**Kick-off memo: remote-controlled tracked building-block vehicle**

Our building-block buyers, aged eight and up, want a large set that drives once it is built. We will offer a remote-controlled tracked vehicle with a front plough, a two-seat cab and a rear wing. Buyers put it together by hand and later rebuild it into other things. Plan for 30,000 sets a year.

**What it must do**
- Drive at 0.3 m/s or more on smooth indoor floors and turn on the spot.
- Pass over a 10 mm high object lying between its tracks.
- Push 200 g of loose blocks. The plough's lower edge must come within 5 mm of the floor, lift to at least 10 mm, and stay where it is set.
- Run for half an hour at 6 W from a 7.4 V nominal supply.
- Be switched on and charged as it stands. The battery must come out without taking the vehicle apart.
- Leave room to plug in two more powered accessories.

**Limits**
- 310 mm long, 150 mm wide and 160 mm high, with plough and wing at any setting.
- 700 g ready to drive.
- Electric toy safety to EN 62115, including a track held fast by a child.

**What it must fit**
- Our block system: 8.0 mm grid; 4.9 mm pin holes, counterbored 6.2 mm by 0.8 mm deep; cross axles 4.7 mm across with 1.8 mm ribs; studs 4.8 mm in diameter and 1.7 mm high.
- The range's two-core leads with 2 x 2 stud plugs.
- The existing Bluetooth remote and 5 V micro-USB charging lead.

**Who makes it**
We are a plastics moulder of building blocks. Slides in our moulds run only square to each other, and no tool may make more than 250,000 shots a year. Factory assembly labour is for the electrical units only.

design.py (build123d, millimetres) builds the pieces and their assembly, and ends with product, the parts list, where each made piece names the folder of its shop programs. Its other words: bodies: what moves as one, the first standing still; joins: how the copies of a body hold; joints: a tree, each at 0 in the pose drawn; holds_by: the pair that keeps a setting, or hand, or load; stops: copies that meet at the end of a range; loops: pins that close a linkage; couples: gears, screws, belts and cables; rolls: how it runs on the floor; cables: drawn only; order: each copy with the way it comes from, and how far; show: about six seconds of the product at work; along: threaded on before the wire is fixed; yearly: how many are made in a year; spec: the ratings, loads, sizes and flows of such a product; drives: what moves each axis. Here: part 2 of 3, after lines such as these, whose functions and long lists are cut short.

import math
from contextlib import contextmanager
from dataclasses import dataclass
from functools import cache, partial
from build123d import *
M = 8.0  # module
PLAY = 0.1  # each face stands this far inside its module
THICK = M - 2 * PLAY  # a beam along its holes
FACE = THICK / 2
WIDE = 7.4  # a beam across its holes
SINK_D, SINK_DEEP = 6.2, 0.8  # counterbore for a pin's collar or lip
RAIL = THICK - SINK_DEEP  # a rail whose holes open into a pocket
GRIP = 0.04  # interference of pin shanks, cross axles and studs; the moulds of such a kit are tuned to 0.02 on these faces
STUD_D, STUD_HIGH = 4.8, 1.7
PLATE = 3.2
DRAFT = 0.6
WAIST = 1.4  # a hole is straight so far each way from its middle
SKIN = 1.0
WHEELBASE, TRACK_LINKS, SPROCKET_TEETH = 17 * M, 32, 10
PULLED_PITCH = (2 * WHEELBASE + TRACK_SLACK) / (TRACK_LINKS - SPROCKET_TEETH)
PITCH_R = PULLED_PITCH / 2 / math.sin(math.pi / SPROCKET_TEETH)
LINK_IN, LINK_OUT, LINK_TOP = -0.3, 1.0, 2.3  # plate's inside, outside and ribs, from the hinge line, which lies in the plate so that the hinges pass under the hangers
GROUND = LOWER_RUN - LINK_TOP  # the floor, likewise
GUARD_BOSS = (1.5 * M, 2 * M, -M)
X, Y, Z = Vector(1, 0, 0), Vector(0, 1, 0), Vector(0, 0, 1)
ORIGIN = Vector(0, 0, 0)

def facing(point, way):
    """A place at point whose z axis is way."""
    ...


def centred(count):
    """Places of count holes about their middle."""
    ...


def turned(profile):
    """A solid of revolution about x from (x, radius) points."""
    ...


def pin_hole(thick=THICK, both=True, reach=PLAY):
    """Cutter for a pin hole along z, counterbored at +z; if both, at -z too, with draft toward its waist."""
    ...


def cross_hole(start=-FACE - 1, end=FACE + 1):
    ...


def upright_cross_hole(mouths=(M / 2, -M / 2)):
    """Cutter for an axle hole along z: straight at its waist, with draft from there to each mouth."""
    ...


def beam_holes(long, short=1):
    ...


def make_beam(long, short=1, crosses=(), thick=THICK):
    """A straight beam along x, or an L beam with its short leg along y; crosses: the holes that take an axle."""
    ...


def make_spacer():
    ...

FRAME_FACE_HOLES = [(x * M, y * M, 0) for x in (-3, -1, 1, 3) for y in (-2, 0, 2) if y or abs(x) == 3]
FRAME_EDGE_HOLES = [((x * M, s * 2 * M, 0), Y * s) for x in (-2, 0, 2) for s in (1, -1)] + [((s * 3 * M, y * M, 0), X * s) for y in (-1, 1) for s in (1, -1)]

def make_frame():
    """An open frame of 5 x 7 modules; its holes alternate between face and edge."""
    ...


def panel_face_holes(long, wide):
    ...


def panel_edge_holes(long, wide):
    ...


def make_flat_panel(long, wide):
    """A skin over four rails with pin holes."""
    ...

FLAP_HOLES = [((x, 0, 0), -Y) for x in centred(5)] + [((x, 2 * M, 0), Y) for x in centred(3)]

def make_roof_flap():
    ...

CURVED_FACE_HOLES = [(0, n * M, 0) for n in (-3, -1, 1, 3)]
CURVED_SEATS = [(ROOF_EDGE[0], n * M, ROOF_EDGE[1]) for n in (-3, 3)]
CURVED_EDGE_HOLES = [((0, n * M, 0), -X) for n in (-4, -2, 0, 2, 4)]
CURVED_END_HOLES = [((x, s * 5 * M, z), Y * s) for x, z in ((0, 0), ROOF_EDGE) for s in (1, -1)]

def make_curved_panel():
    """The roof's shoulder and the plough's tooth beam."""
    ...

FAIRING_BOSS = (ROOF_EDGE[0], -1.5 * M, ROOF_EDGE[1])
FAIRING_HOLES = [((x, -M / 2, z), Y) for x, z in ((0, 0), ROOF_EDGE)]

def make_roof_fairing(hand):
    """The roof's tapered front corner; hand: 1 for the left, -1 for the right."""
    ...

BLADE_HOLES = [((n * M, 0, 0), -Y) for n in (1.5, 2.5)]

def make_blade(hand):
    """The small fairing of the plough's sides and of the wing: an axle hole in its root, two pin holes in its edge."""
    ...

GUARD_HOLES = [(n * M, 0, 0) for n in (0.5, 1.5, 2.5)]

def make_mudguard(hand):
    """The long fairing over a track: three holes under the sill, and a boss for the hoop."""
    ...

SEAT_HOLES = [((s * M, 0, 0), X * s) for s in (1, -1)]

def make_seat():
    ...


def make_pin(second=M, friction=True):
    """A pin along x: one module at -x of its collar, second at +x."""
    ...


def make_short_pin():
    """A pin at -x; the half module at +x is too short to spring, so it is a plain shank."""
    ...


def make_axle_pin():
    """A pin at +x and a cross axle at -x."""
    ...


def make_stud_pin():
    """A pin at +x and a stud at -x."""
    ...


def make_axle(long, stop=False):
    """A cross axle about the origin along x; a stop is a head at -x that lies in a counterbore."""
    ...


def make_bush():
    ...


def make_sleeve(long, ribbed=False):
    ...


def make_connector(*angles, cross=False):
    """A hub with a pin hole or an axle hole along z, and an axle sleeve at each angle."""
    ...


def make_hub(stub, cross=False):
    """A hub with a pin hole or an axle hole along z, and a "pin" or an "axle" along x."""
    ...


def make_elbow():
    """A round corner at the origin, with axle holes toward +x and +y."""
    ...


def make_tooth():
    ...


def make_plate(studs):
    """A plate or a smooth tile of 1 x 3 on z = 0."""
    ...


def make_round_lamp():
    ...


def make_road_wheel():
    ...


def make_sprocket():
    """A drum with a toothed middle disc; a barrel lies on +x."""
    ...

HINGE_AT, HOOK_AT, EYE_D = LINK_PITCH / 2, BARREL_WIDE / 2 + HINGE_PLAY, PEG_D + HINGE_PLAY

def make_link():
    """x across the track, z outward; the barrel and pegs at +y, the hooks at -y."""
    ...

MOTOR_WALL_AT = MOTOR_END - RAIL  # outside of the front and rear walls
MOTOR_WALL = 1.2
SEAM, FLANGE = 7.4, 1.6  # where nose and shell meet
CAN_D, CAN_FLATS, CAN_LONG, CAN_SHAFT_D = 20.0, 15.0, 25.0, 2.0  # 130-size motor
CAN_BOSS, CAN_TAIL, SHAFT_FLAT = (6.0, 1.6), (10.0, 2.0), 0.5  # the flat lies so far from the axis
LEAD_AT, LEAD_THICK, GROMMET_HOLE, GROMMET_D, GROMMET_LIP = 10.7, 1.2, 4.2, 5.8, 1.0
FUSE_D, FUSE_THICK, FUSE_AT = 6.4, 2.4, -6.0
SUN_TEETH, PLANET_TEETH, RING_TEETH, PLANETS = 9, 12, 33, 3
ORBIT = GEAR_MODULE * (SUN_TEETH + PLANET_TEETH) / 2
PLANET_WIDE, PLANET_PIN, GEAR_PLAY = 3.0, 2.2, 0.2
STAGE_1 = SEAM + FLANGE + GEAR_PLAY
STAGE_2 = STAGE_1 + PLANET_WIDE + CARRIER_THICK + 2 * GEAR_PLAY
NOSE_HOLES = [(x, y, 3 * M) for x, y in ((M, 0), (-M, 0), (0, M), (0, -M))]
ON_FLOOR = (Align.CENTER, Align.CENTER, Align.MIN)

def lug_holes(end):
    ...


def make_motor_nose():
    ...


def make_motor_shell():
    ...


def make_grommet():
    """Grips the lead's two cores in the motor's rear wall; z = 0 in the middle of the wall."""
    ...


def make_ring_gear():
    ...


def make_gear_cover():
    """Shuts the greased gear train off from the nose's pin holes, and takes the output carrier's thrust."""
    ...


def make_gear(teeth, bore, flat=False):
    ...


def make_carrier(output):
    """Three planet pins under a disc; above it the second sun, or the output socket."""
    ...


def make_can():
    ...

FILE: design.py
@cache
def make_motor_fuse():
    """A PTC disc in series with the winding, bedded on the can so that it feels its heat."""
    with BuildPart() as fuse:
        with BuildSketch(Plane.YZ.offset(CAN_D / 2 - 0.6)):
            with Locations((0, FUSE_AT)):
                Circle(FUSE_D / 2)
        extrude(amount=FUSE_THICK)
        Cylinder(CAN_D / 2, 2 * CAN_LONG, rotation=(0, 0, 90), mode=Mode.SUBTRACT)
    return fuse.part


@cache
def make_can_shaft():
    with BuildPart() as shaft:
        with BuildSketch(Plane.XY.offset(SEAM - CAN_LONG + PLAY)):
            Circle(CAN_SHAFT_D / 2)
        extrude(amount=STAGE_1 + PLANET_WIDE - SEAM + CAN_LONG - PLAY)
        with Locations((SHAFT_FLAT, 0, STAGE_1)):
            Box(M, M, M, align=(Align.MIN, Align.CENTER, Align.MIN), mode=Mode.SUBTRACT)
    return shaft.part


# ---------------------------------------------------------------- battery box: z = 0 at its pin holes, the lid at +z

BOX_WIDE, BOX_LONG, BOX_CORNER, BOX_WALL = 4 * M - 2 * PLAY, 8 * M - 2 * PLAY, 3.0, 1.5
LID_TOP, BOX_SEAM, TUB_BOTTOM = 4.8, -4.2, -26.2
SEAM_STEP, SEAM_STEP_AT = 3.0, 22.0  # the seam rises along the middle of each side
TUB_RIM = BOX_SEAM - 0.3  # short of the lid, so that the screws clamp the board between pillar and boss
BOX_HOLES = [((x, s * 3.5 * M, 0), Y * s) for x in (M, -M) for s in (1, -1)]
HOLE_END, LIP_ROOM = BOX_LONG / 2 - RAIL, 1.1  # behind each pin hole lie room for the lips and a wall
TUB_SOCKETS, TONGUE_AT = [(s * 1.5 * M, t * 3 * M) for s in (1, -1) for t in (1, -1)], 27.0  # blind axle holes in its underside
PORTS = [(s * M, t * 2.5 * M) for t in (-1, 1) for s in (-1, 1)]
PORT_PAD, PORT_WELL, PORT_EAR, PORT_EAR_PITCH = (12.6, 5.4), (10.4, 2.4), (1.8, 1.6), 7.0
LID_STUDS = [(x, y) for x in centred(4) for y in centred(4) if max(abs(x), abs(y)) > M]
CONTACT_PITCH, CONTACT_WIDE, CONTACT_THICK, CONTACT_PROUD = 2.6, 1.6, 0.4, 0.1  # each lies in a groove of the well's wall, two on each side
CONTACT_BODY, CONTACT_TAIL, CONTACT_HOLE, CONTACT_FUNNEL = 2.6, 0.8, 1.1, 1.2
CONTACT_ROW = PORT_WELL[1] / 2 - CONTACT_PROUD + CONTACT_THICK / 2
PORT_CONTACTS = [((n - 1.5) * CONTACT_PITCH, (-1) ** n * CONTACT_ROW) for n in range(4)]
CONTACTS = [(x + u, y + v) for x, y in PORTS for u, v in PORT_CONTACTS]
BOARD_WIDE, BOARD_LONG, BOARD_THICK, BOARD_CORNER, BOARD_TOP = 28.0, 49.4, 1.2, 1.0, -2.6
BOARD_UNDER = BOARD_TOP - BOARD_THICK
BOX_SCREWS, SCREW_D, SCREW_HOLE, SCREW_LONG, SCREW_FLOOR = [(0, 2.5 * M), (0, -2.5 * M)], 2.0, 2.2, 8.0, 1.8
BUTTON_AT, BUTTON_D, SWITCH_SIZE, SWITCH_HIGH, SWITCH_STROKE = (0, -4.0), 6.0, (6.0, 6.0, 3.5), 4.3, 0.3
BUTTON_PLAY, BUTTON_PROUD = 0.4, 0.8  # over its flange, and above the lid, when it rests on the switch
USB_AT, USB_WINDOW, USB_RECESS, USB_SINK = (0, 3.5), (8.6, 3.4), (12.0, 6.0), 0.5  # micro-USB B: the socket is 8.1 tall, so its mouth stands 0.7 above the lid
LED_AT, LED_WINDOW = [(-6.5, -4.0), (6.5, -4.0)], (1.6, 3.0)
PACK, PAD_THICK = (25.0, 30.0, 12.4), 1.0  # two 602530 cells
PACK_MOUTH, PACK_VOLTS, MOTOR_RUN_AMPS = (-5.2, 12.0), 7.4, 0.4
EH_SOCKET, EH_PLUG, EH_IN, EH_KEY, EH_PITCH = (8.2, 10.0, 4.2), (6.5, 8.4, 2.8), 4.8, (3.0, 0.6), 2.5  # JST EH, three poles
PLUG_HIGH, PLUG_LEAD_IN, PLUG_WINDOW = 6.4, 0.4, (2.4, 1.0, 1.4)


def box_outline(z, less=0.0):
    with BuildSketch(Plane.XY.offset(z)) as outline:
        RectangleRounded(BOX_WIDE - 2 * less, BOX_LONG - 2 * less, max(BOX_CORNER - less, 0.5))
    return outline.sketch


def seam_line(z):
    """The seam between lid and tub, as (y, z) points."""
    half = [(SEAM_STEP_AT - SEAM_STEP, z + SEAM_STEP), (SEAM_STEP_AT, z), (BOX_LONG, z)]
    return [(-y, z) for y, z in half[::-1]] + half


def under_seam(z):
    with BuildPart() as solid:
        with BuildSketch(Plane.YZ):
            Polygon((-BOX_LONG, 2 * TUB_BOTTOM), (BOX_LONG, 2 * TUB_BOTTOM), *seam_line(z)[::-1], align=None)
        extrude(amount=BOX_WIDE, both=True)
    return solid.part


@cache
def port_outline(more=0.0):
    """A port's collar, with two ears at +y that key the plug."""
    with BuildSketch() as outline:
        RectangleRounded(*[size + 2 * more for size in PORT_PAD], 1.0)
        with Locations((0, PORT_PAD[1] / 2)):
            with GridLocations(PORT_EAR_PITCH, 0, 2, 1):
                Rectangle(*[size + 2 * more for size in PORT_EAR])
    return outline.sketch


@cache
def contact_slot():
    """Cutter for a contact's seat: a funnel through the lid, then a groove in the collar that grips the blade's edges."""
    ceiling, half = LID_TOP - BOX_WALL, CONTACT_THICK / 2
    side = [(CONTACT_FUNNEL / 2, ceiling), (half, LID_TOP), (half, LID_TOP + STUD_HIGH)]
    with BuildPart() as slot:
        with BuildSketch(Plane.YZ):
            Polygon(*side, *[(-y, z) for y, z in side[::-1]], align=None)
        extrude(amount=(CONTACT_WIDE - GRIP) / 2, both=True)
    return slot.part


@cache
def make_box_lid():
    ceiling, wall = LID_TOP - BOX_WALL, HOLE_END - LIP_ROOM - SKIN
    with BuildPart() as lid:
        extrude(box_outline(BOX_SEAM), amount=LID_TOP - BOX_SEAM, taper=DRAFT)
        extrude(box_outline(BOX_SEAM, BOX_WALL), amount=ceiling - BOX_SEAM, taper=DRAFT, mode=Mode.SUBTRACT)
        add(under_seam(BOX_SEAM), mode=Mode.SUBTRACT)
        with BuildSketch(Plane.XY.offset(ceiling)):
            with GridLocations(0, 2 * HOLE_END + RAIL - 0.5, 1, 2):
                Rectangle(2 * M + WIDE, RAIL - 0.5)
        extrude(amount=-ceiling - WIDE / 2, taper=DRAFT)
        with BuildSketch(Plane.XY.offset(ceiling)):  # screw bosses, and the walls that make the end holes blind, down to the board
            with GridLocations(0, HOLE_END + wall + 0.5, 1, 2):
                Rectangle(2 * M + WIDE + 1, HOLE_END - wall + 0.5)
            with GridLocations(2 * M, 2 * HOLE_END - LIP_ROOM, 2, 2):
                Rectangle(SINK_D, LIP_ROOM, mode=Mode.SUBTRACT)
            with GridLocations(0, 2 * wall, 1, 2):
                Rectangle(SCREW_D + 1, SCREW_D + 1)
            with Locations(*BOX_SCREWS):
                Circle(SCREW_D + 0.3)
        extrude(amount=BOARD_TOP - ceiling, taper=DRAFT)
        with BuildSketch(Plane.XY.offset(LID_TOP)):
            with Locations(*LID_STUDS):
                Circle((STUD_D + GRIP) / 2)
            with Locations(*[Location(port, 0 if port[1] > 0 else 180) for port in PORTS]):
                add(port_outline())
                Rectangle(*PORT_WELL, mode=Mode.SUBTRACT)
        extrude(amount=STUD_HIGH)
        with Locations(*CONTACTS):
            add(contact_slot(), mode=Mode.SUBTRACT)
        with BuildSketch(Plane.XY.offset(ceiling)):
            with Locations(*LED_AT):
                Rectangle(*LED_WINDOW)
            with Locations(USB_AT):
                RectangleRounded(*USB_WINDOW, 0.5)
            with Locations(BUTTON_AT):
                Circle(BUTTON_D / 2 + PLAY)
        extrude(amount=BOX_WALL + STUD_HIGH, taper=DRAFT, mode=Mode.SUBTRACT)
        with BuildSketch(Plane.XY.offset(LID_TOP)):
            with Locations(USB_AT):
                SlotOverall(*USB_RECESS)
        extrude(amount=-USB_SINK, mode=Mode.SUBTRACT)
        with Locations(*[(x, y, BOARD_TOP) for x, y in BOX_SCREWS]):
            Cylinder(0.4 * SCREW_D, ceiling - BOARD_TOP, align=ON_FLOOR, mode=Mode.SUBTRACT)
        with Locations(*[facing(*hole) for hole in BOX_HOLES]):
            add(pin_hole(both=False), mode=Mode.SUBTRACT)
        for angle in (90, -90):
            add(cross_hole(BOX_LONG / 2 - M, BOX_LONG / 2 + 1), rotation=(0, 0, angle), mode=Mode.SUBTRACT)
    return lid.part


@cache
def make_box_tub():
    floor, seat, top = TUB_BOTTOM + BOX_WALL, BOARD_UNDER - SCREW_FLOOR, TUB_RIM + SEAM_STEP
    with BuildPart() as tub:
        extrude(box_outline(top), amount=TUB_BOTTOM - top, taper=DRAFT)
        extrude(box_outline(top, BOX_WALL), amount=floor - top, taper=DRAFT, mode=Mode.SUBTRACT)
        add(under_seam(TUB_RIM), mode=Mode.INTERSECT)
        with BuildSketch(Plane.XY.offset(floor)):  # screw pillars, the cells' ribs and the sockets' bosses
            with Locations(*BOX_SCREWS):
                Circle(3.5)
        extrude(amount=BOARD_UNDER - floor, taper=DRAFT)
        with BuildSketch(Plane.XY.offset(floor)):
            with GridLocations(PACK[0] + 2.6, 2 * M, 2, 2):
                Rectangle(2.2, 1.2)
            with Locations(*TUB_SOCKETS):
                Circle(3.5)
        extrude(amount=M, taper=DRAFT)
        with BuildSketch(Plane.XY.offset(BOX_SEAM - 2)):  # tongues that locate the lid
            with GridLocations(BOX_WIDE - 2 * BOX_WALL - 1.6, 2 * TONGUE_AT, 2, 2):
                Rectangle(1.4, 4.0)
        extrude(amount=3.5)
        with BuildSketch(Plane.XY.offset(floor)):
            with GridLocations(BOX_WIDE - 2 * BOX_WALL - 1.3, 2 * TONGUE_AT, 2, 2):
                Rectangle(2.2, 4.6)
        extrude(amount=TUB_RIM - floor, taper=DRAFT)
        with Locations(*[(x, y, TUB_BOTTOM) for x, y in BOX_SCREWS]):
            Cone(2.4, 2.15, seat - TUB_BOTTOM, align=ON_FLOOR, mode=Mode.SUBTRACT)
            Cylinder(SCREW_HOLE / 2, -TUB_BOTTOM, align=ON_FLOOR, mode=Mode.SUBTRACT)
        with Locations(*[(x, y, TUB_BOTTOM + M - WAIST) for x, y in TUB_SOCKETS]):
            add(upright_cross_hole((WAIST - M,)), mode=Mode.SUBTRACT)
    return tub.part


@cache
def make_board():
    with BuildPart() as board:
        with BuildSketch():
            RectangleRounded(BOARD_WIDE, BOARD_LONG, BOARD_CORNER)
            with Locations(*BOX_SCREWS):
                Circle(SCREW_HOLE / 2, mode=Mode.SUBTRACT)
            with Locations(*CONTACTS):
                Circle(CONTACT_HOLE / 2, mode=Mode.SUBTRACT)
        extrude(amount=BOARD_THICK)
    return board.part


CONTACT_HIGH, CONTACT_SHOULDER, CONTACT_UNDER = LID_TOP + STUD_HIGH - 0.3 - BOARD_TOP, LID_TOP - BOX_WALL - BOARD_TOP, BOARD_THICK + 0.8
CONTACT_HALF = [(CONTACT_TAIL / 2 - 0.2, -CONTACT_UNDER), (CONTACT_TAIL / 2, 0.5 - CONTACT_UNDER), (CONTACT_TAIL / 2, 0), (CONTACT_BODY / 2, 0), (CONTACT_BODY / 2, CONTACT_SHOULDER),
                (CONTACT_WIDE / 2, CONTACT_SHOULDER), (CONTACT_WIDE / 2, CONTACT_HIGH - 0.3), (CONTACT_WIDE / 2 - 0.3, CONTACT_HIGH)]


@cache
def make_contact():
    """A flat blade; its body is caught between the board at y = 0 and the lid, so that the plug does not load the solder."""
    with BuildPart() as contact:
        with BuildSketch():
            Polygon(*CONTACT_HALF, *[(-x, y) for x, y in CONTACT_HALF[::-1]], align=None)
        extrude(amount=CONTACT_THICK / 2, both=True)
    return contact.part


@cache
def make_button():
    flange = LID_TOP - BOX_WALL - BOARD_TOP - SWITCH_HIGH - BUTTON_PLAY
    with BuildPart() as button:
        Cylinder(BUTTON_D / 2 + 0.8, flange, align=ON_FLOOR)
        Cylinder(BUTTON_D / 2 - PLAY / 2, flange + BUTTON_PLAY + BOX_WALL + BUTTON_PROUD, align=ON_FLOOR)
        chamfer(button.edges().sort_by(Axis.Z)[-1], 0.3)
    return button.part


@cache
def make_switch(plunger):
    with BuildPart() as switch:
        if plunger:
            with Locations((0, 0, 1.5 + SWITCH_STROKE)):
                Cylinder(1.7, SWITCH_HIGH - 1.5 - SWITCH_STROKE, align=ON_FLOOR)
        else:
            Box(*SWITCH_SIZE, align=ON_FLOOR)
            with Locations((0, 0, 1.5)):
                Cylinder(1.75, SWITCH_HIGH, align=ON_FLOOR, mode=Mode.SUBTRACT)
    return switch.part


@cache
def make_pack(high):
    """The cell pack, or the foam tape under it."""
    with BuildPart() as pack:
        with BuildSketch():
            RectangleRounded(*PACK[:2], 2)
        extrude(amount=high)
    return pack.part


@cache
def make_pack_connector(socket):
    """The cell pack's keyed plug, or its socket on z = 0; the mouth is at x = 0 and looks toward +x."""
    with BuildPart() as connector:
        if socket:
            Box(*EH_SOCKET, align=(Align.MAX, Align.CENTER, Align.MIN))
        with BuildSketch(Plane.YZ.offset(-EH_IN)):
            with Locations((0, EH_SOCKET[2] / 2)):
                Rectangle(*[size - (GRIP if socket else 0) for size in EH_PLUG[1:]])
                with Locations((0, EH_PLUG[2] / 2)):
                    Rectangle(*EH_KEY)
        extrude(amount=EH_PLUG[0], mode=Mode.SUBTRACT if socket else Mode.ADD)
    return connector.part


@cache
def make_box_screw():
    """TAPPING 2x8."""
    with BuildPart() as screw:
        r = SCREW_D / 2
        add(turned([(-SCREW_LONG, 0), (-SCREW_LONG, 0.2), (1.6 - SCREW_LONG, r), (0, r), (0, 1.9), (0.96, 1.9), (1.66, 1.3), (1.66, 0)]), rotation=(0, -90, 0))
    return screw.part


@cache
def make_plug():
    """The motor lead's 2 x 2 plug on z = 0, about its port; its studs lie at -y and the lead leaves at +y.
    Its chamfered tongue enters the port's well, with a sprung contact for each blade."""
    studs, tongue = [(x, -M) for x in centred(2)], [size - 2 * CONTACT_PROUD for size in PORT_WELL]
    with BuildPart() as plug:
        with Locations((0, -M / 2)):
            Box(2 * M - 2 * PLAY, 2 * M - 2 * PLAY, PLUG_HIGH, align=ON_FLOOR)
        with BuildSketch(Plane.XY.offset(PLUG_HIGH)):
            add(port_outline())
            Rectangle(*PORT_WELL, mode=Mode.SUBTRACT)
            with Locations(*studs):
                Circle(STUD_D / 2)
        extrude(amount=STUD_HIGH)
        with BuildSketch():
            add(port_outline(PLAY))
            with Locations(*studs):
                Circle(STUD_D / 2)
        extrude(amount=STUD_HIGH + PLAY, mode=Mode.SUBTRACT)
        with BuildPart():
            with BuildSketch(Plane.XY.offset(PLAY)):
                Rectangle(*tongue)
            blade = extrude(amount=STUD_HIGH)
            chamfer(blade.edges().group_by(Axis.Z)[0], PLUG_LEAD_IN)
        with Locations(*[(x, PLAY - 1.5 * M, PLUG_HIGH / 2) for x in centred(2)]):
            Box(*PLUG_WINDOW, mode=Mode.SUBTRACT)
    return plug.part


# ---------------------------------------------------------------- the kit: each shape with its material and its mating points


@dataclass
class Kind:
    make: object
    material: str = "ABS"
    holes: tuple = ()  # middles of its pin holes
    crosses: tuple = ()  # middles of its axle holes
    lips: tuple = ()  # middles of pin ends that snap behind a hole
    shanks: tuple = ()  # middles of pin shanks that pass through a hole
    axles: tuple = ()  # middles of each module of cross axle


def on_x(*places):
    return [(x, 0, 0) for x in places]


def middles(holes):
    return [point for point, way in holes]


def beam_kind(long, short=1, crosses=(), thick=THICK):
    holes = beam_holes(long, short)
    return Kind(partial(make_beam, long, short, crosses, thick), holes=[p for n, p in enumerate(holes) if n not in crosses], crosses=[holes[n] for n in crosses])


def connector_kind(*angles):
    return Kind(partial(make_connector, *angles), holes=on_x(0), crosses=[X.rotate(Axis.Z, a) * M for a in angles])


POM, H = "acetal (POM)", M / 2
HANDS = {1: "left", -1: "right"}
KIT = {
    **{f"beam {n}": beam_kind(n) for n in (3, 4, 5, 7, 9, 11, 15)},
    **{f"thin beam {n}": beam_kind(n, thick=H - 2 * PLAY) for n in (3, 4)},
    "L beam 3x5": beam_kind(5, 3),
    "L beam 2x4": beam_kind(4, 2),
    "cross block": beam_kind(2, crosses=(0,)),
    "hanger": beam_kind(3, crosses=(0, 1)),
    "tooth holder": beam_kind(3, crosses=(0, 2)),
    "spacer": Kind(make_spacer, holes=on_x(0)),
    "frame 5x7": Kind(make_frame, holes=FRAME_FACE_HOLES + middles(FRAME_EDGE_HOLES)),
    **{f"panel {w}x{n}": Kind(partial(make_flat_panel, n, w), holes=panel_face_holes(n, w) + middles(panel_edge_holes(n, w))) for w, n in ((3, 11), (5, 11))},
    "roof flap": Kind(make_roof_flap, holes=middles(FLAP_HOLES)),
    "curved panel": Kind(make_curved_panel, holes=CURVED_FACE_HOLES + CURVED_SEATS + middles(CURVED_EDGE_HOLES + CURVED_END_HOLES)),
    **{f"roof fairing {HANDS[s]}": Kind(partial(make_roof_fairing, s), holes=[(s * x, y, z) for x, y, z in [FAIRING_BOSS] + middles(FAIRING_HOLES)]) for s in HANDS},
    **{f"small fairing {HANDS[s]}": Kind(partial(make_blade, s), holes=middles(BLADE_HOLES), crosses=on_x(H)) for s in HANDS},
    **{f"mudguard {HANDS[s]}": Kind(partial(make_mudguard, s), holes=[(x, s * y, z) for x, y, z in GUARD_HOLES + [GUARD_BOSS]]) for s in HANDS},
    "seat": Kind(make_seat, holes=middles(SEAT_HOLES)),
    "pin": Kind(make_pin, POM, lips=on_x(-H, H)),
    "long pin": Kind(partial(make_pin, 2 * M), POM, lips=on_x(-H, 3 * H), shanks=on_x(H)),
    "short pin": Kind(make_short_pin, POM, lips=on_x(-H), shanks=on_x(H / 2)),
    "free pin": Kind(partial(make_pin, M, False), POM, lips=on_x(-H, H)),
    "axle pin": Kind(make_axle_pin, POM, lips=on_x(H), axles=on_x(-H)),
    "stud pin": Kind(make_stud_pin, POM, lips=on_x(H)),
    **{f"axle {n}": Kind(partial(make_axle, n), POM, axles=on_x(*centred(n))) for n in (2, 3, 4, 5, 6, 9)},
    **{f"stop axle {n}": Kind(partial(make_axle, n, True), POM, axles=on_x(*centred(n))) for n in (3, 4, 5)},
    "bush": Kind(make_bush, crosses=on_x(0)),
    **{f"sleeve {n}": Kind(partial(make_sleeve, n), crosses=on_x(*centred(n))) for n in (2, 3)},
    "ribbed sleeve": Kind(partial(make_sleeve, 2, True), crosses=on_x(*centred(2))),
    "end connector": connector_kind(0),
    "straight connector": connector_kind(0, 180),
    "connector 135": connector_kind(0, 135),
    "connector 112": connector_kind(0, 112.5),
    "end cross connector": Kind(partial(make_connector, 0, cross=True), crosses=on_x(0, M)),
    "straight cross connector": Kind(partial(make_connector, 0, 180, cross=True), crosses=on_x(-M, 0, M)),
    "pin hub": Kind(partial(make_hub, "pin"), POM, holes=on_x(0), lips=on_x(M)),
    "cross hub": Kind(partial(make_hub, "pin", cross=True), POM, crosses=on_x(0), lips=on_x(M)),
    "axle hub": Kind(partial(make_hub, "axle"), POM, holes=on_x(0), axles=on_x(M)),
    "elbow": Kind(make_elbow, crosses=[X * M, Y * M]),
    "tooth": Kind(make_tooth, crosses=on_x(0)),
    "lamp plate": Kind(partial(make_plate, True)),
    "headlamp": Kind(partial(make_plate, False), "PC"),
    "roof lamp": Kind(make_round_lamp, "PC"),
    "road wheel": Kind(make_road_wheel, holes=on_x(0)),
    "sprocket": Kind(make_sprocket, crosses=on_x(0)),
    "track link": Kind(make_link, POM),
    "motor nose": Kind(make_motor_nose, holes=NOSE_HOLES + middles(lug_holes(1))),
    "motor shell": Kind(make_motor_shell, holes=middles(lug_holes(-1))),
    "ring gear": Kind(make_ring_gear, "PA6"),
    "gear cover": Kind(make_gear_cover, POM),
    "pinion": Kind(partial(make_gear, SUN_TEETH, CAN_SHAFT_D - GRIP, flat=True), "PA6"),
    "planet gear": Kind(partial(make_gear, PLANET_TEETH, PLANET_PIN + GEAR_PLAY), POM),
    "sun carrier": Kind(partial(make_carrier, False), "PA6"),
    "output carrier": Kind(partial(make_carrier, True), "PA6", crosses=[Z * 3 * M]),
    "box lid": Kind(make_box_lid, holes=middles(BOX_HOLES)),
    "box tub": Kind(make_box_tub, crosses=[(x, y, TUB_BOTTOM + FACE) for x, y in TUB_SOCKETS]),
    "button": Kind(make_button),
}
COLOURS = {"Orange": "#f4731a plastic", "Black": "#141416 plastic", "Tan": "#b9a372 plastic", "Grey": "#b4b6b8 plastic", "Slate": "#66686c plastic", "Red": "#c01522 plastic", "White": "#ebe8dc plastic"}

CAN_MOTOR, TACT_SWITCH = "130-size brushed motor 7.4 V 7000 rpm 1.3 A stall with D-cut shaft and suppression capacitor", "tactile switch 6 x 6 x 4.3 12 V 50 mA"
OTHER_PIECES = {
    "Board": (make_board, {"folder": "board", "material": "FR4", "finish": "green"}),
    "Port contact": (make_contact, {"folder": "port_contact", "material": "phosphor bronze", "finish": "nickel"}),
    "Motor can": (make_can, {"bought": CAN_MOTOR, "material": "steel", "finish": "zinc steel", "grams": 17}),
    "Motor shaft": (make_can_shaft, {"bought": CAN_MOTOR, "material": "steel", "finish": "steel", "grams": 1}),
    "Motor fuse": (make_motor_fuse, {"bought": "PTC resettable fuse 16 V, holds 0.5 A, trips at 1 A", "material": "PA6", "finish": "#d9a520 plastic", "grams": 0.2}),
    "Lead grommet": (make_grommet, {"bought": "strain-relief grommet for two 1.2 cores in a 4.2 hole", "material": "rubber", "finish": "black rubber", "grams": 0.1}),
    "Switch": (partial(make_switch, False), {"bought": TACT_SWITCH, "material": "PA6", "finish": "black plastic", "grams": 0.2}),
    "Switch plunger": (partial(make_switch, True), {"bought": TACT_SWITCH, "material": "PA6", "finish": "black plastic", "grams": 0.05}),
    "Cell pack": (partial(make_pack, PACK[2]), {"bought": "lithium-polymer battery 2S 7.4 V 450 mAh 10C with protection, balancer and thermistor", "material": "aluminium", "finish": "#2f62b0 plastic", "grams": 22}),
    "Pack socket": (partial(make_pack_connector, True), {"bought": "JST S3B-EH socket 3 A", "material": "PA6", "finish": COLOURS["White"], "grams": 0.3}),
    "Pack plug": (partial(make_pack_connector, False), {"bought": "JST EHR-3 plug 3 A", "material": "PA6", "finish": COLOURS["White"], "grams": 0.1}),
    "Foam tape": (partial(make_pack, PAD_THICK), {"bought": "double-sided foam tape 25 x 30 x 1", "material": "foam", "finish": "black foam", "grams": 0.1}),
    "Box screw": (make_box_screw, {"bought": "TAPPING 2x8"}),
    "Motor plug": (make_plug, {"bought": "two-core motor lead 2 A with moulded 2 x 2 stud plug", "material": "ABS", "finish": COLOURS["Slate"], "grams": 4}),
}


def kind_of(piece):
    return KIT.get(piece.partition(" ")[2])


def piece_entry(piece):
    if piece in OTHER_PIECES:
        return OTHER_PIECES[piece][1]
    colour, _, shape = piece.partition(" ")
    return {"folder": shape.lower().replace(" ", "_"), "material": KIT[shape].material, "finish": COLOURS[colour]}


# ---------------------------------------------------------------- the booklet: every copy in the order of building

places, bodies, joins = {}, {"frame": []}, []
open_steps, open_body = [[]], ["frame"]
TRAVEL = 3 * M


def at(i, j, k):
    """A point of the grid, in modules: i to the left, j behind the front sill, k up."""
    return Vector(i * M, j * M, k * M - GROUND)


def square_to(way):
    return Z if abs(way.Z) < 1e-6 else X


def lay(piece, point, x, z):
    """Places one more copy and gives its name."""
    places.setdefault(piece, []).append(Plane(point, x_dir=x, z_dir=z).location)
    name = f"{piece}-{len(places[piece])}"
    bodies.setdefault(open_body[-1], []).append(name)
    return name


def step(names, way, travel=TRAVEL):
    """The copies come from way; the first of a group has none."""
    open_steps[-1].append({"put": names} if way is None else {"put": names, "from": tuple(way), "travel": travel})
    return names


def put(piece, point, x, z, way=None, travel=TRAVEL):
    return step([lay(piece, point, x, z)], way, travel)[0]


@contextmanager
def group(name, way, travel=TRAVEL):
    """Built aside, then brought in from way."""
    open_steps.append([])
    yield
    steps = open_steps.pop()
    open_steps[-1].append({"group": name, "steps": steps})
    step([f"@{name}"], way, travel)


@contextmanager
def body(name):
    open_body.append(name)
    yield
    open_body.pop()


def pins(points, way, piece="Black pin", flip=False):
    """Pins with their collars at points, pushed in from way."""
    return step([lay(piece, p, -way if flip else way, square_to(way)) for p in points], way, 2.5 * M if flip else 1.5 * M)


def beam(colour, first, last, holes, way=None):
    return put(f"{colour} beam {round((last - first).length / M) + 1}", first, last - first, holes, way)


def along(piece, point, axis, way=None, travel=TRAVEL, z=None):
    """An axle, sleeve, bush or wheel on an axis."""
    return put(piece, point, axis, square_to(axis) if z is None else z, way, travel)


def corner(piece, point, first, second, way=None):
    """An L beam, elbow or angled connector with its legs toward first and second."""
    return put(piece, point, first, first.cross(second), way)


def spacer(colour, point, axis, way, travel=TRAVEL):
    return put(f"{colour} spacer", point, square_to(axis), axis, way, travel)


def slope(degrees):
    """The way forward, raised by an angle."""
    return (-Y).rotate(Axis.X, -degrees)


SIDES = (1, -1)
FRONT_J, REAR_J, AXLE_K, TRACK_I = 1, 1 + WHEELBASE / M, 3, 6
ROAD_WHEEL_J, FRAME_J, BELLY_J = (5, 10, 14), (4, 15), 8
POST_J, BOX_K = FRAME_J[1] - 1, 11.5
DRIVEN_J, IDLER_J = {1: FRONT_J, -1: REAR_J}, {1: REAR_J, -1: FRONT_J}
CLOSING_SWING = 45
ARM_DIP, ARM_BEND, BLADE_DIP, FLAP_RISE, WING_RISE, SCREEN_RAKE, SCREEN_LEAN = 10, 45, 8, 5, 25, 45, 22.5
BOX = Plane(at(0, POST_J + 0.5, BOX_K) + Y * (PLAY - TUB_BOTTOM), x_dir=Z, z_dir=Y)  # across the cab's open back, with button, lamps and socket to the rear
MOTORS = {s: Plane(at(0, DRIVEN_J[s], AXLE_K), x_dir=Y * s, z_dir=X * s) for s in SIDES}
named = {}  # copies that the joints refer to


def in_box(x, y, z):
    return BOX.from_local_coords((x, y, z))


def planet_at(s, n, stage):
    return MOTORS[s].from_local_coords(X.rotate(Axis.Z, 360 * n / PLANETS) * ORBIT + Z * stage)


def build_battery_box():
    """The lid holds the contacts while they are soldered. The closed box is pushed onto four axle pins, and pulls off them to the rear."""
    x, z, floor = BOX.x_dir, BOX.z_dir, TUB_BOTTOM + BOX_WALL
    with group("battery box", z, 8 * M):
        lid = put("Slate box lid", BOX.origin, x, z)
        contacts = step([lay("Port contact", in_box(*p, BOARD_TOP), x, x.cross(z)) for p in CONTACTS], -z)
        with body("power button"):
            put("Orange button", in_box(*BUTTON_AT, BOARD_TOP + SWITCH_HIGH), x, z, -z)
        with group("board with switch", -z):
            board = put("Board", in_box(0, 0, BOARD_UNDER), x, z)
            switch = [lay("Switch", in_box(*BUTTON_AT, BOARD_TOP), x, z)]
            with body("power button"):
                switch.append(lay("Switch plunger", in_box(*BUTTON_AT, BOARD_TOP), x, z))
            step(switch, z)
            socket = put("Pack socket", in_box(*PACK_MOUTH, BOARD_UNDER), x, -z, -z)
        joins.append([put("Pack plug", in_box(*PACK_MOUTH, BOARD_UNDER), x, -z, x, M), socket, "press"])
        with group("tub with cells", -z):
            tub = put("Grey box tub", BOX.origin, x, z)
            tape = put("Foam tape", in_box(0, 0, floor), x, z, z)
            pack = put("Cell pack", in_box(0, 0, floor + PAD_THICK), x, z, z)
        step([lay("Box screw", in_box(*p, BOARD_UNDER - SCREW_FLOOR), x, -z) for p in BOX_SCREWS], -z, 4 * M)
    joins.extend([[c, lid, "press"] for c in contacts] + [[c, board, "solder"] for c in [*contacts, switch[0], socket]] + [[tape, tub, "glue"], [pack, tape, "glue"]])


def build_motor(s):
    side, origin, x, z = HANDS[s], MOTORS[s].origin, MOTORS[s].x_dir, MOTORS[s].z_dir
    can = lay("Motor can", origin, x, z)
    with body(f"{side} rotor"):
        shaft = lay("Motor shaft", origin, x, z)
        step([can, shaft], None)
        sun = put("White pinion", origin + z * STAGE_1, x, z, z)
    fuse = put("Motor fuse", origin, x, z, x, M)
    ring = put("White ring gear", origin, x, z, z)
    for stage, level, carrier, carrier_body in ((1, STAGE_1, "White sun carrier", "carrier"), (2, STAGE_2, "Orange output carrier", "drive")):
        for n in range(PLANETS):
            with body(f"{side} planet {stage}{n + 1}"):
                named[s, stage, n] = put("White planet gear", planet_at(s, n, level), x.rotate(Axis(ORIGIN, z), 180 / PLANET_TEETH), z, z)
        with body(f"{side} {carrier_body}"):
            named[s, carrier_body] = put(carrier, origin, x, z, z)
    put("White gear cover", origin, x, z, z)
    nose = put("Slate motor nose", origin, x, z, z)
    with group(f"{side} shell with grommet", -z, 4 * M):
        shell = put("Grey motor shell", origin, x, z)
        grommet = put("Lead grommet", origin + x * LEAD_AT + z * (MOTOR_WALL / 2 - MOTOR_WALL_AT), x, z, -z, 2 * M)
    named.update({(s, "can"): can, (s, "shaft"): shaft, (s, "sun"): sun, (s, "ring"): ring, (s, "shell"): shell})
    joins.extend([[shaft, sun, "press"], [fuse, can, "glue"], [shell, nose, "snap"], [grommet, shell, "snap"]])


def build_drive_unit(s):
    """A frame with its motor. The motor's tail hangs from above, and its nose is pinned to the rails, so the belly stays clear."""
    j, out = DRIVEN_J[s] + 3 * s, -Y * s
    with group(f"{HANDS[s]} drive unit", -X):
        put("Black frame 5x7", at(0, j, 4), X, Y)
        pins([at(-s, j - s / 2, 6)], out)
        pins([at(-3 * s, j - s / 2, 6)], out, "Black pin" if s > 0 else "Black long pin", flip=s < 0)  # the long one also holds a post
        corner("Black L beam 2x4", at(-3 * s, j - s, 6), X * s, -Z, out)
        pins([at(-3 * s, j - 1.5 * s, 5)], out)
        with group(f"{HANDS[s]} motor", out):
            build_motor(s)
            put("Black pin hub", at(-3 * s, j - 2 * s, 5), -Z, Y, Z)


def rail_pins(s):
    pins([at(3.5 * s, j, AXLE_K) for j in (*FRAME_J, DRIVEN_J[s] + s)] + [at(3.5 * s, DRIVEN_J[s], 2)], -X)


def build_chassis():
    put("Black frame 5x7", at(0, BELLY_J, 2), X, Z)
    for s in SIDES:
        pins([at(3.5 * s, BELLY_J + n, 2) for n in (-1, 1)], X * s)
    build_rails(1)
    rail_pins(1)
    for s in SIDES:
        build_drive_unit(s)
    rail_pins(-1)
    build_rails(-1)


def road_wheel(s, j):
    pin = pins([at(7.5 * s, j, 1)], X * s, "Orange free pin")[0]
    with body(f"{HANDS[s]} road wheel {ROAD_WHEEL_J.index(j) + 1}"):
        named[s, "road", j] = along("Grey road wheel", at(8 * s, j, 1), X, X * s)
    joins.append([pin, named[s, "road", j], "snap"])

def build_rails(s):
    side, out, (first, middle, last) = HANDS[s], X * s, ROAD_WHEEL_J
    with group(f"{side} rails", out):
        beam("Orange", at(6 * s, first + 1, 2), at(6 * s, last, 2), X)
        pins([at(5.5 * s, j, 2) for j in (6, 12)], -out, "Black long pin")
        beam("Orange", at(5 * s, 4, 2), at(5 * s, 14, 2), X, -out)
        beam("Orange", at(4 * s, DRIVEN_J[s], 2), at(4 * s, DRIVEN_J[s] + 14 * s, 2), X, -out)
        for j in (7, 11):
            pins([at(6.5 * s, j + n, 2) for n in (0, 2)], out, "Orange short pin")
            put("Orange thin beam 3", at(6.75 * s, j, 2), Y, X, out)
        step([lay("Black stop axle 4", at(5.5 * s, j, 2), out, Z) for j in ROAD_WHEEL_J], -out, 5 * M)
        spacer("Orange", at(6 * s, first, 2), X, out)
        with group(f"{side} upper rail", Z):
            beam("Orange", at(5 * s, 4, AXLE_K), at(5 * s, 14, AXLE_K), X)
            pins([at(4.5 * s, j, AXLE_K) for j in (6, 9, 11, 13)], -out)
            for j in (FRONT_J, REAR_J - 8):
                beam("Orange", at(4 * s, j, AXLE_K), at(4 * s, j + 8, AXLE_K), X, -out)
            along("Black stop axle 4", at(5.5 * s, middle, AXLE_K), out, -out, 5 * M)
            along("Red bush", at(6 * s, middle, AXLE_K), X, out)
            with body(f"{side} idler"):
                along("Black stop axle 5", at(6 * s, IDLER_J[s], AXLE_K), out, -out, 6 * M)
        put("Orange hanger", at(7 * s, middle, AXLE_K), -Z, X, out)
        road_wheel(s, middle)


def build_running_gear(s):
    side, out, (first, middle, last) = HANDS[s], X * s, ROAD_WHEEL_J
    with body(f"{side} drive"):
        along("Black axle 6", at(5.5 * s, DRIVEN_J[s], AXLE_K), X, out)
    for role, j in (("drive", DRIVEN_J[s]), ("idler", IDLER_J[s])):
        with body(f"{side} {role}"):
            along("Red bush", at(5 * s, j, AXLE_K), X, out, 5 * M)
            named[s, "sprocket", role] = put("Grey sprocket", at(TRACK_I * s, j, AXLE_K), Z if j == FRONT_J else -Z, X, out, 4 * M)
            along("Red bush", at(7 * s, j, AXLE_K), X, out)
    for end, j, back, inner in ((FRONT_J, first, Y, "straight"), (REAR_J, last, -Y, "end")):
        with group(f"{side} outer arm {j}", out, 5 * M):
            put("Black end connector", at(8 * s, end, AXLE_K), back, X)
            along("Black axle 3", at(8 * s, (end + j) / 2, AXLE_K), Y, back)
            spacer("Black", at(8 * s, (end + j) / 2, AXLE_K), Y, back)
            put(f"Black {inner} cross connector", at(8 * s, j, AXLE_K), -back, X, back)
            along("Black stop axle 5", at(6 * s, j, AXLE_K), -out, out, 6 * M)
            put("Orange hanger", at(7 * s, j, AXLE_K), -Z, X, -out, 5 * M)
            along("Red bush", at(6 * s, j, AXLE_K), X, -out, 4 * M)
            road_wheel(s, j)


def build_track(s):
    """Each link is clipped from outside onto the pegs of the one before; the last is clipped on and swung up into the first one's hooks."""
    wrapped, run = SPROCKET_TEETH // 2, (TRACK_LINKS - SPROCKET_TEETH) // 2
    front, rear = [[at(TRACK_I * s, j, AXLE_K) + (way * PITCH_R).rotate(Axis.X, -360 * n / SPROCKET_TEETH) for n in range(-wrapped, 1)] for j, way in ((FRONT_J, Z), (REAR_J, -Z))]
    upper = [front[-1] + (rear[0] - front[-1]) * n / run for n in range(1, run)]
    lower = [rear[-1] + (front[0] - rear[-1]) * n / run for n in range(1, run)]
    for n, end in enumerate([rear[-1], *[None] * (run - 3), front[0]]):  # down to the road wheels within two links of each sprocket
        lower[n].Z = LINK_TOP if end is None else (LINK_TOP + end.Z) / 2
    hinges = upper[run // 2:] + rear + lower + front + upper[:run // 2]
    links = []
    for hook, peg in zip(hinges, hinges[1:] + hinges[:1]):
        onward = (peg - hook).normalized()
        outward = X.cross(onward)
        links.append(put("Black track link", peg - onward * HINGE_AT, X, outward, outward, M))
    swung = outward.rotate(Axis.X, -CLOSING_SWING)
    open_steps[-1][-1] = {"put": links[-1:], "turn": {"at": tuple(hook), "axis": tuple(-X), "angle": CLOSING_SWING}, "path": [tuple(swung * 5), tuple(X * s * 6 * M)]}
    named[s, "links"] = links
    joins.extend([a, b, "snap"] for a, b in zip(links, links[1:] + links[:1]))


ARM_TOP, BUMPER = at(0, 0, 5), at(0, -1, 7)
THIGH, SHIN = slope(-ARM_DIP), slope(-ARM_DIP - ARM_BEND)
ARM_KNEE = ARM_TOP + THIGH * 2 * M
ARM_FOOT = ARM_KNEE + SHIN * 2 * M
AHEAD, ABOVE = slope(-BLADE_DIP), slope(90 - BLADE_DIP)


def on_blade(i, ahead, above):
    """A point of the plough's own grid, from the arms' feet."""
    return ARM_FOOT + (X * i + AHEAD * ahead + ABOVE * above) * M


STRUT_FOOT = on_blade(0, 3, 1)
STRUT = (BUMPER - STRUT_FOOT).normalized()


def build_plough():
    with group("plough", Z):
        with body("plough blade"):
            named["blade"] = put("Tan panel 3x11", on_blade(0, 2, 0), X, ABOVE)
            pins([on_blade(3 * s, 3.5, 0) for s in SIDES], AHEAD, "Black long pin")
            named["tooth beam"] = put("Orange curved panel", on_blade(0, 5, 2), -ABOVE, AHEAD, AHEAD)
            for s in SIDES:
                put("Tan tooth holder", on_blade(2 * s, 5, 0), X * s, AHEAD, AHEAD)
                for i in (2, 4):
                    along("Black axle 2", on_blade(i * s, 5.5, 0), AHEAD, AHEAD)
                    put("Tan tooth", on_blade(i * s, 6, 0), X, AHEAD, AHEAD)
                pins([on_blade(5.5 * s, n, 0) for n in (2, 3)], X * s)
                put(f"Tan small fairing {HANDS[s]}", on_blade(6 * s, 0.5, 0), AHEAD, ABOVE, X * s)
        with group("plough arms", -AHEAD), body("plough arms"):
            along("Tan sleeve 3", ARM_KNEE, X)
            for s in SIDES:
                out = X * s
                pins([ARM_KNEE + out * 1.5 * M], out, "Black axle pin")
                named[s, "knee"] = corner("Orange connector 135", ARM_KNEE + out * 2 * M, -THIGH, SHIN, out)
                named[s, "arm top"] = put("Orange axle hub", ARM_TOP + out * 2 * M, THIGH, X, -THIGH)
                named[s, "arm foot"] = put("Orange axle hub", ARM_FOOT + out * 2 * M, -SHIN, X, SHIN)
                for owner, eye, point, stub in (("frame", "arm top", ARM_TOP, -Z), ("plough blade", "arm foot", ARM_FOOT, AHEAD)):
                    with body(owner):
                        friction = (eye, s) in (("arm top", 1), ("arm foot", -1))  # one friction pin on each axis keeps the setting
                        named[s, owner, "pin"] = pins([point + out * 2.5 * M], out, "Black pin" if friction else "Black free pin")[0]
                        put("Orange pin hub", point + out * 3 * M, stub, X, out)
                    if not friction:
                        joins.append([named[s, owner, "pin"], named[s, eye], "snap"])
        with group("bumper and struts", ABOVE):
            along("Tan sleeve 3", BUMPER, X)
            along("Black axle 9", BUMPER, X, X, 7 * M)
            for s in SIDES:
                out = X * s
                spacer("Tan", BUMPER + out * 2 * M, X, out, 4 * M)
                with group(f"{HANDS[s]} strut", out):
                    with body("struts"):
                        named[s, "strut top"] = put("Orange end connector", BUMPER + out * 3 * M, -STRUT, X)
                        named[s, "strut"] = along("Black axle 5", (BUMPER + STRUT_FOOT) / 2 + out * 3 * M, STRUT, -STRUT)
                        named[s, "strut foot"] = put("Orange end connector", STRUT_FOOT + out * 3 * M, STRUT, X, -STRUT)
                    with body("plough blade"):
                        joins.append([*pins([STRUT_FOOT + out * 3.5 * M], out, "Black free pin"), named[s, "strut foot"], "snap"])
                        put("Orange pin hub", STRUT_FOOT + out * 4 * M, -ABOVE, X, out)
                corner("Tan elbow", BUMPER + out * 5 * M, -out, Y, out)
                along("Black axle 4", at(5 * s, 1.5, 7), Y, Y)
                put("Black cross hub", at(5 * s, 3, 7), Z, Y, Y)


def build_floor():
    pins([at(i, POST_J + 0.5, k) for i, k in ((3, 4), (-3, 4), (-3, 6))], -Y)
    for s in SIDES:  # the battery box's posts
        beam("Black", at(3 * s, POST_J, 3), at(3 * s, POST_J, 13), Y, -Y)
    for j in FRAME_J:
        pins([at(2 * s, j, 6.5) for s in SIDES], Z)
        beam("Black", at(-5, j, 7), at(5, j, 7), Z, Z)
        pins([at(5 * s, j, 7.5) for s in SIDES], Z, "Black long pin")
    pins([in_box(*socket, TUB_BOTTOM - PLAY) for socket in TUB_SOCKETS], Y, "Black axle pin", flip=True)
    pins([at(4 * s, FRAME_J[0], 7.5) for s in SIDES], Z)
    with group("seats", Z):
        put("Orange seat", at(-2, 2, 7), X, -Y)
        pins([at(-0.5, 2, 7)], X, "Black long pin")
        spacer("Black", at(0, 2, 7), X, X)
        put("Orange seat", at(2, 2, 7), X, -Y, X)
        for s in SIDES:
            pins([at(3.5 * s, 2, 7)], X * s)
            put("Orange pin hub", at(4 * s, 2, 7), Z, X, X * s)
            beam("Orange", at(4 * s, 1, 8), at(4 * s, 5, 8), Z, Z)
    for s in SIDES:
        beam("Orange", at(5 * s, 2, 8), at(5 * s, 5, 8), Z, Z)
        beam("Orange", at(5 * s, 15, 8), at(5 * s, 17, 8), Z, Z)
    pins([at(5 * s, j, 8.5) for s in SIDES for j in (2, 5, 16)], Z)
    with group("sills and mudguards", Z):
        beam("Orange", at(-5, 6, 8), at(5, 6, 8), Z)
        pins([at(5 * s, 6, 8.5) for s in SIDES], Z)
        for s in SIDES:
            beam("Orange", at(5 * s, 5, 9), at(5 * s, 19, 9), Z, Z)
        pins([at(5 * s, j, 8.5) for s in SIDES for j in (8, 10, 12, 13, 19)], -Z)
        beam("Orange", at(-5, 19, 8), at(5, 19, 8), Z, -Z)
        for s in SIDES:
            put(f"Tan mudguard {HANDS[s]}", at(5 * s, 10.5, 8), -Y, Z, -Z)
            put(f"Tan mudguard {HANDS[-s]}", at(5 * s, 10.5, 8), Y, Z, -Z)
            pins([at(7 * s, j, 7.5) for j in (9, 12)], Z, "Black axle pin", flip=True)
            with group(f"{HANDS[s]} hoop", Z):
                corner("Black elbow", at(7 * s, 9, 9), Y, -Z)
                along("Black axle 2", at(7 * s, 10.5, 9), Y, Y)
                corner("Black elbow", at(7 * s, 12, 9), -Y, -Z, Y)


def build_nose():
    with group("nose", Z):
        beam("Orange", at(-3, 0, 7), at(3, 0, 7), Z)
        beam("Orange", at(-1, 0, 8), at(1, 0, 8), Z, Z)
        for s in SIDES:
            spacer("Orange", at(3 * s, 0, 8), Z, Z)
        pins([at(i, 0, 8.5) for i in (-3, -1, 1, 3)], Z, "Black long pin", flip=True)
        with group("front sill", Z):
            beam("Orange", at(-2, 0, 9), at(2, 0, 9), Z)
            for s in SIDES:
                put("Orange pin hub", at(2 * s, 0, 8), Z, Y, -Z)
        for s in SIDES:
            with group(f"{HANDS[s]} sill corner", Z):
                corner("Orange L beam 3x5", at(5 * s, 0, 9), Y, -X * s)
                put("Orange pin hub", at(4 * s, 0, 8), Z, Y, -Z)
            studs = pins([at(i * s, -0.5, 8) for i in (2, 4)], -Y, "Black stud pin", flip=True)
            plate = put("Orange lamp plate", at(3 * s, -0.5, 8), X, -Y, -Y)
            lamp = put("Red headlamp", at(3 * s, -0.5, 8) - Y * PLATE, X, -Y, -Y)
            joins.extend([other, plate, "press"] for other in studs + [lamp])


def build_walls():
    pins([at(2 * s, 6, 8.5) for s in SIDES], Z)
    with group("bulkhead", Z, 5 * M):
        put("Orange frame 5x7", at(0, 6, 11), X, Y)
        for k in (9, 11):
            pins([at(3 * s, 6.5, k) for s in SIDES], Y)
            beam("Orange", at(-3, 7, k), at(3, 7, k), Y, Y)
        for s in SIDES:
            pins([at(3.5 * s, 6, k) for k in (10, 12)], X * s)
            corner("Orange L beam 2x4", at(4 * s, 6, 13), -Z, -Y, X * s)
    for s in SIDES:
        pins([at(5 * s, j, 9.5) for j in (11, 17)], Z)
        with group(f"{HANDS[s]} wall", Z, 5 * M):
            put("Black panel 3x11", at(5 * s, 14, 11), Y, X * s)
            pins([at(5 * s, 8.5, 10)], -Y)
            pins([at(5 * s, 8.5, k) for k in (11, 12)], -Y, "Black long pin")
            beam("Black", at(5 * s, 8, 10), at(5 * s, 8, 12), Y, -Y)
            put("Black cross block", at(5 * s, 7, 10), Z, Y, -Y)
            put("Black pin hub", at(5 * s, 7, 12), Z, Y, -Y)
            along("Black axle 2", at(5 * s, 6.5, 10), Y, -Y)
            put("Black tooth", at(5 * s, 6, 10), X, -Y, -Y)
            pins([at(5 * s, j, 12.5) for j in (11, 17)], Z)
    pins([at(i * s, 19, 8.5) for s in SIDES for i in (2, 3)], Z)
    for s in SIDES:
        corner("Black L beam 2x4", at(3 * s, 19, 9), Y, -X * s, Z)


def build_windscreen():
    low, knee, hub_at, rake, lean = at(0, 0, 10), at(0, 0, 12), at(0, 5, 13), slope(180 - SCREEN_RAKE), slope(SCREEN_LEAN)
    top = knee + rake * ((hub_at - knee).cross(lean).X / rake.cross(lean).X)
    with group("windscreen frame", Z, 5 * M):
        for s in SIDES:
            out = X * s
            with group(f"{HANDS[s]} pillar", None if s > 0 else out, 4 * M):
                corner("Black connector 135", knee + out * 2 * M, -Z, rake)
                put("Black axle hub", low + out * 2 * M, Z, X, -Z)
                along("Black axle 2", (knee + top) / 2 + out * 2 * M, rake, rake)
                corner("Black connector 135", top + out * 2 * M, -rake, Y, rake)
                along("Black axle 2", top + out * 2 * M + Y * 1.5 * M, Y, Y)
                put("Orange cross block", top + out * 2 * M + Y * 2 * M, Z, Y, Y)
                lamp_at = top + out * 2 * M + Y * 1.5 * M + Z * M
                stud = pins([lamp_at], -Y, "Black stud pin", flip=True)[0]
                joins.append([stud, put("Red roof lamp", lamp_at, X, -Y, -Y), "press"])
            if s > 0:
                for point, z in ((low, Z), (top, lean)):
                    along("Black axle 9", point, X, X, 8 * M, z)
                    along("Black sleeve 3", point, X, -X, 7 * M, z)
        for s in SIDES:
            out = X * s
            for point in (low, top):
                spacer("Black", point + out * 3 * M, X, out)
            with group(f"{HANDS[s]} door tube", out):
                corner("Black elbow", at(5 * s, 0, 10), -out, Y)
                along("Black axle 2", at(5 * s, 1.5, 10), Y, Y)
                along("Black ribbed sleeve", at(5 * s, 2.5, 10), Y, Y)
                along("Black axle 2", at(5 * s, 3.5, 10), Y, Y)
                corner("Black elbow", at(5 * s, 5, 10), -Y, Z, Y)
                along("Black axle 2", at(5 * s, 5, 11.5), Z, Z)
                corner("Black connector 112", hub_at + out * 5 * M, -Z, lean, Z)
                along("Black axle 2", (hub_at + top) / 2 + out * 5 * M, lean, lean)
                corner("Black elbow", top + out * 5 * M, -out, -lean, lean)
    for s in SIDES:
        along("Black stop axle 3", hub_at + X * s * 4 * M, -X * s, X * s, 4 * M)
        open_steps[-1].append({"put": [lay("Black bush", hub_at + X * s * 3 * M, X, Z)], "path": [tuple(-X * s * 2.25 * M), tuple(Z * TRAVEL)]})


def build_roof():
    hinge, ahead = at(0, 8, 14), slope(FLAP_RISE)
    with group("roof", Z):
        put("Orange panel 5x11", at(0, 14, 14), Y, Z)
        with group("roof flap", -Y):
            put("Orange roof flap", hinge + ahead * M, -X, slope(90 + FLAP_RISE))
            pins([hinge + ahead * 3.5 * M], ahead)
            beam("Orange", hinge + ahead * 4 * M - X * M, hinge + ahead * 4 * M + X * M, ahead, ahead)
            for s in SIDES:
                with group(f"{HANDS[s]} flap knuckle", -ahead):
                    put("Orange pin hub", hinge + X * s * 2 * M, ahead, X)
                    pins([hinge + X * s * 1.5 * M], -X * s)
                    put("Orange pin hub", hinge + X * s * M, Y, X, -X * s)
        for s in SIDES:
            pins([at(2.5 * s, j, 14) for j in (12, 16)], X * s)
            put("Orange curved panel", at(3 * s, 14, 14), X * s, Z, X * s)
            pins([at(3 * s, 8.5, 14), at(5 * s, 8.5, 13)], -Y)
            put(f"Orange roof fairing {HANDS[s]}", at(3 * s, 8.5, 14), X, Z, -Y, 5 * M)
        pins([at(3 * s, 13, 14.5) for s in SIDES], Z)
        with group("roof rack", Z):
            for j, back in ((10, Y), (17, -Y)):
                with group(f"rack bow {j}", None if back.Y > 0 else Y):
                    along("Tan sleeve 3", at(0, j, 15), X)
                    along("Black axle 5", at(0, j, 15), X, X, 5 * M)
                    for s in SIDES:
                        corner("Tan elbow", at(3 * s, j, 15), -X * s, back, X * s)
                for s in SIDES if back.Y > 0 else ():
                    along("Black axle 2", at(3 * s, 11.5, 15), Y, Y)
                    put("Tan straight connector", at(3 * s, 13, 15), Y, Z, Y)
                    along("Black axle 3", at(3 * s, 15, 15), Y, Y)
                    put("Orange pin hub", at(3 * s, 15, 15), -Z, Y, Y)


WING_PIVOT, STALK = at(0, 21, 14), slope(180 - WING_RISE)


def build_tail():
    pins([at(2 * s, 19.5, 14) for s in SIDES], Y)
    named["rear beam"] = beam("Orange", at(-2, 20, 14), at(2, 20, 14), Y, Y)
    for s in SIDES:
        pins([at(5 * s, 19.5, k) for k in (10, 12)], Y)
        pins([at(3 * s, 19.5, 14)], Y, "Black long pin")
        corner("Black L beam 3x5", at(5 * s, 20, 14), -Z, -X * s, Y)
        pins([at(i * s, 20.5, 14) for i in (4, 5)], Y)
        pins([at(5 * s, 20.5, k) for k in (11, 13)], Y, "Orange short pin")
        put("Black thin beam 4", at(5 * s, 20.75, 10), Z, Y, Y)
        beam("Orange", at(2 * s, 21, 14), at(5 * s, 21, 14), Y, Y)
    with group("wing", Y):
        put("Orange pin hub", WING_PIVOT - X * M, -Y, X)
        named["wing pin"] = pins([WING_PIVOT - X * H], X, "Black long pin")[0]
        with body("wing"):
            named["stalk"] = put("Orange end connector", WING_PIVOT, STALK, X, X)
        put("Orange pin hub", WING_PIVOT + X * M, -Y, X, X)
        with body("wing"):
            top, up = WING_PIVOT + STALK * 3 * M, slope(90 - WING_RISE)
            along("Black axle 2", WING_PIVOT + STALK * 1.5 * M, STALK, STALK)
            put("Black end cross connector", top, -STALK, X, STALK)
            along("Black axle 3", top, X, X, z=up)
            for s in SIDES:
                put(f"Black small fairing {HANDS[-s]}", top + X * s * H, X * s, up, X * s)
    with group("rear bumper", -Z):
        for k in (8, 5):
            with group(f"rear bar {k}", None if k == 8 else -Z):
                along("Tan sleeve 3", at(0, 22, k), X)
                along("Black axle 9", at(0, 22, k), X, X, 7 * M)
                for s in SIDES:
                    if k == 8:
                        spacer("Tan", at(2 * s, 22, k), X, X * s, 4 * M)
                        put("Black cross hub", at(3 * s, 22, k), Z, X, X * s)
                    else:
                        along("Tan sleeve 2", at(2.5 * s, 22, k), X, X * s, 4 * M)
                    put("Tan straight connector", at(5 * s, 22, k), X, Z, X * s)
            for s in SIDES if k == 8 else ():
                pins([at(5 * s, 22, 7.5)], -Z, "Black axle pin", flip=True)
                along("Tan sleeve 2", at(5 * s, 22, 6.5), Z, -Z)
                pins([at(5 * s, 22, 5.5)], -Z, "Black axle pin")


def port_of(s):
    return in_box(s * M, -s * 2.5 * M, LID_TOP)


def plug_in():
    for s in SIDES:
        joins.append([put("Motor plug", port_of(s), BOX.x_dir * -s, BOX.z_dir, BOX.z_dir), "Slate box lid-1", "press"])


def mated():
    """The joins where a pin lies in a pin hole, or an axle in an axle hole, within one body."""
    owner = {name: moving for moving, names in bodies.items() for name in names}

    def spots(field):
        for piece, copies in places.items():
            for n, place in enumerate(copies):
                for point in getattr(kind_of(piece), field, ()):
                    yield f"{piece}-{n + 1}", tuple((place * Location(point)).position)

    holes, crosses, found = list(spots("holes")), list(spots("crosses")), {}
    for field, sockets, how in (("shanks", holes, "press"), ("lips", holes, "snap"), ("axles", crosses, "press")):
        for male, point in spots(field):
            found.update({(female, male): how for female, middle in sockets if math.dist(point, middle) < 1.5 and owner[male] == owner[female]})
    return [[*pair, how] for pair, how in found.items()]


def copies(piece):
    shape = OTHER_PIECES[piece][0]() if piece in OTHER_PIECES else kind_of(piece).make()
    return [place * shape for place in places[piece]]


build_chassis()
for hand in SIDES:
    build_running_gear(hand)
    build_track(hand)
build_plough()
build_floor()
build_nose()
build_walls()
build_windscreen()
build_roof()
build_tail()
build_battery_box()
plug_in()

if __name__ == "__main__":
    assembly = Compound(children=[
        *copies("Black beam 3"),  # Black beam 3
        *copies("Orange beam 3"),  # Orange beam 3
        *copies("Orange beam 4"),  # Orange beam 4
        *copies("Orange beam 5"),  # Orange beam 5
        *copies("Orange beam 7"),  # Orange beam 7
        *copies("Orange beam 9"),  # Orange beam 9
        *copies("Black beam 11"),  # Black beam 11
        *copies("Orange beam 11"),  # Orange beam 11
        *copies("Orange beam 15"),  # Orange beam 15
        *copies("Orange thin beam 3"),  # Orange thin beam 3
        *copies("Black thin beam 4"),  # Black thin beam 4
        *copies("Black L beam 3x5"),  # Black L beam 3x5
        *copies("Orange L beam 3x5"),  # Orange L beam 3x5
        *copies("Black L beam 2x4"),  # Black L beam 2x4
        *copies("Orange L beam 2x4"),  # Orange L beam 2x4
        *copies("Black cross block"),  # Black cross block
        *copies("Orange cross block"),  # Orange cross block
        *copies("Orange hanger"),  # Orange hanger
        *copies("Tan tooth holder"),  # Tan tooth holder
        *copies("Black spacer"),  # Black spacer
        *copies("Orange spacer"),  # Orange spacer
        *copies("Tan spacer"),  # Tan spacer
        *copies("Black frame 5x7"),  # Black frame 5x7
        *copies("Orange frame 5x7"),  # Orange frame 5x7
        *copies("Black panel 3x11"),  # Black panel 3x11
        *copies("Tan panel 3x11"),  # Tan panel 3x11
        *copies("Orange panel 5x11"),  # Orange panel 5x11
        *copies("Orange roof flap"),  # Orange roof flap
        *copies("Orange curved panel"),  # Orange curved panel
        *copies("Orange roof fairing left"),  # Orange roof fairing left
        *copies("Orange roof fairing right"),  # Orange roof fairing right
        *copies("Black small fairing left"),  # Black small fairing left
        *copies("Tan small fairing left"),  # Tan small fairing left
        *copies("Black small fairing right"),  # Black small fairing right
        *copies("Tan small fairing right"),  # Tan small fairing right
        *copies("Tan mudguard left"),  # Tan mudguard left
        *copies("Tan mudguard right"),  # Tan mudguard right
        *copies("Orange seat"),  # Orange seat
        *copies("Black pin"),  # Black pin
        *copies("Black long pin"),  # Black long pin
        *copies("Orange short pin"),  # Orange short pin
        *copies("Black free pin"),  # Black free pin
        *copies("Orange free pin"),  # Orange free pin
        *copies("Black axle pin"),  # Black axle pin
        *copies("Black stud pin"),  # Black stud pin
        *copies("Black axle 2"),  # Black axle 2
        *copies("Black axle 3"),  # Black axle 3
        *copies("Black axle 4"),  # Black axle 4
        *copies("Black axle 5"),  # Black axle 5
        *copies("Black axle 6"),  # Black axle 6
        *copies("Black axle 9"),  # Black axle 9
        *copies("Black stop axle 3"),  # Black stop axle 3
        *copies("Black stop axle 4"),  # Black stop axle 4
        *copies("Black stop axle 5"),  # Black stop axle 5
        *copies("Black bush"),  # Black bush
        *copies("Red bush"),  # Red bush
        *copies("Tan sleeve 2"),  # Tan sleeve 2
        *copies("Black sleeve 3"),  # Black sleeve 3
        *copies("Tan sleeve 3"),  # Tan sleeve 3
        *copies("Black ribbed sleeve"),  # Black ribbed sleeve
        *copies("Black end connector"),  # Black end connector
        *copies("Orange end connector"),  # Orange end connector
        *copies("Tan straight connector"),  # Tan straight connector
        *copies("Black connector 135"),  # Black connector 135
        *copies("Orange connector 135"),  # Orange connector 135
        *copies("Black connector 112"),  # Black connector 112
        *copies("Black end cross connector"),  # Black end cross connector
        *copies("Black straight cross connector"),  # Black straight cross connector
        *copies("Black pin hub"),  # Black pin hub
        *copies("Orange pin hub"),  # Orange pin hub
        *copies("Black cross hub"),  # Black cross hub
        *copies("Black axle hub"),  # Black axle hub
        *copies("Orange axle hub"),  # Orange axle hub
        *copies("Black elbow"),  # Black elbow
        *copies("Tan elbow"),  # Tan elbow
        *copies("Black tooth"),  # Black tooth
        *copies("Tan tooth"),  # Tan tooth
        *copies("Orange lamp plate"),  # Orange lamp plate
        *copies("Red headlamp"),  # Red headlamp
        *copies("Red roof lamp"),  # Red roof lamp
        *copies("Grey road wheel"),  # Grey road wheel
        *copies("Grey sprocket"),  # Grey sprocket
        *copies("Black track link"),  # Black track link
        *copies("Slate motor nose"),  # Slate motor nose
        *copies("Grey motor shell"),  # Grey motor shell
        *copies("White ring gear"),  # White ring gear
        *copies("White gear cover"),  # White gear cover
        *copies("White pinion"),  # White pinion
        *copies("White planet gear"),  # White planet gear
        *copies("White sun carrier"),  # White sun carrier
        *copies("Orange output carrier"),  # Orange output carrier
        *copies("Slate box lid"),  # Slate box lid
        *copies("Grey box tub"),  # Grey box tub
        *copies("Orange button"),  # Orange button
        *copies("Board"),  # Board
        *copies("Box screw"),  # Box screw
        *copies("Cell pack"),  # Cell pack
        *copies("Foam tape"),  # Foam tape
        *copies("Lead grommet"),  # Lead grommet
        *copies("Motor can"),  # Motor can
        *copies("Motor fuse"),  # Motor fuse
        *copies("Motor plug"),  # Motor plug
        *copies("Motor shaft"),  # Motor shaft
        *copies("Pack plug"),  # Pack plug
        *copies("Pack socket"),  # Pack socket
        *copies("Port contact"),  # Port contact
        *copies("Switch"),  # Switch
        *copies("Switch plunger"),  # Switch plunger
    ])

DRIVE_RATED, DRIVE_STALL, DRIVE_RPM = 0.05, 0.14, 320  # N m at the sprocket, at 7.4 V, behind the bridge and the motor's fuse
TRACK_PER_TURN = SPROCKET_TEETH * PULLED_PITCH
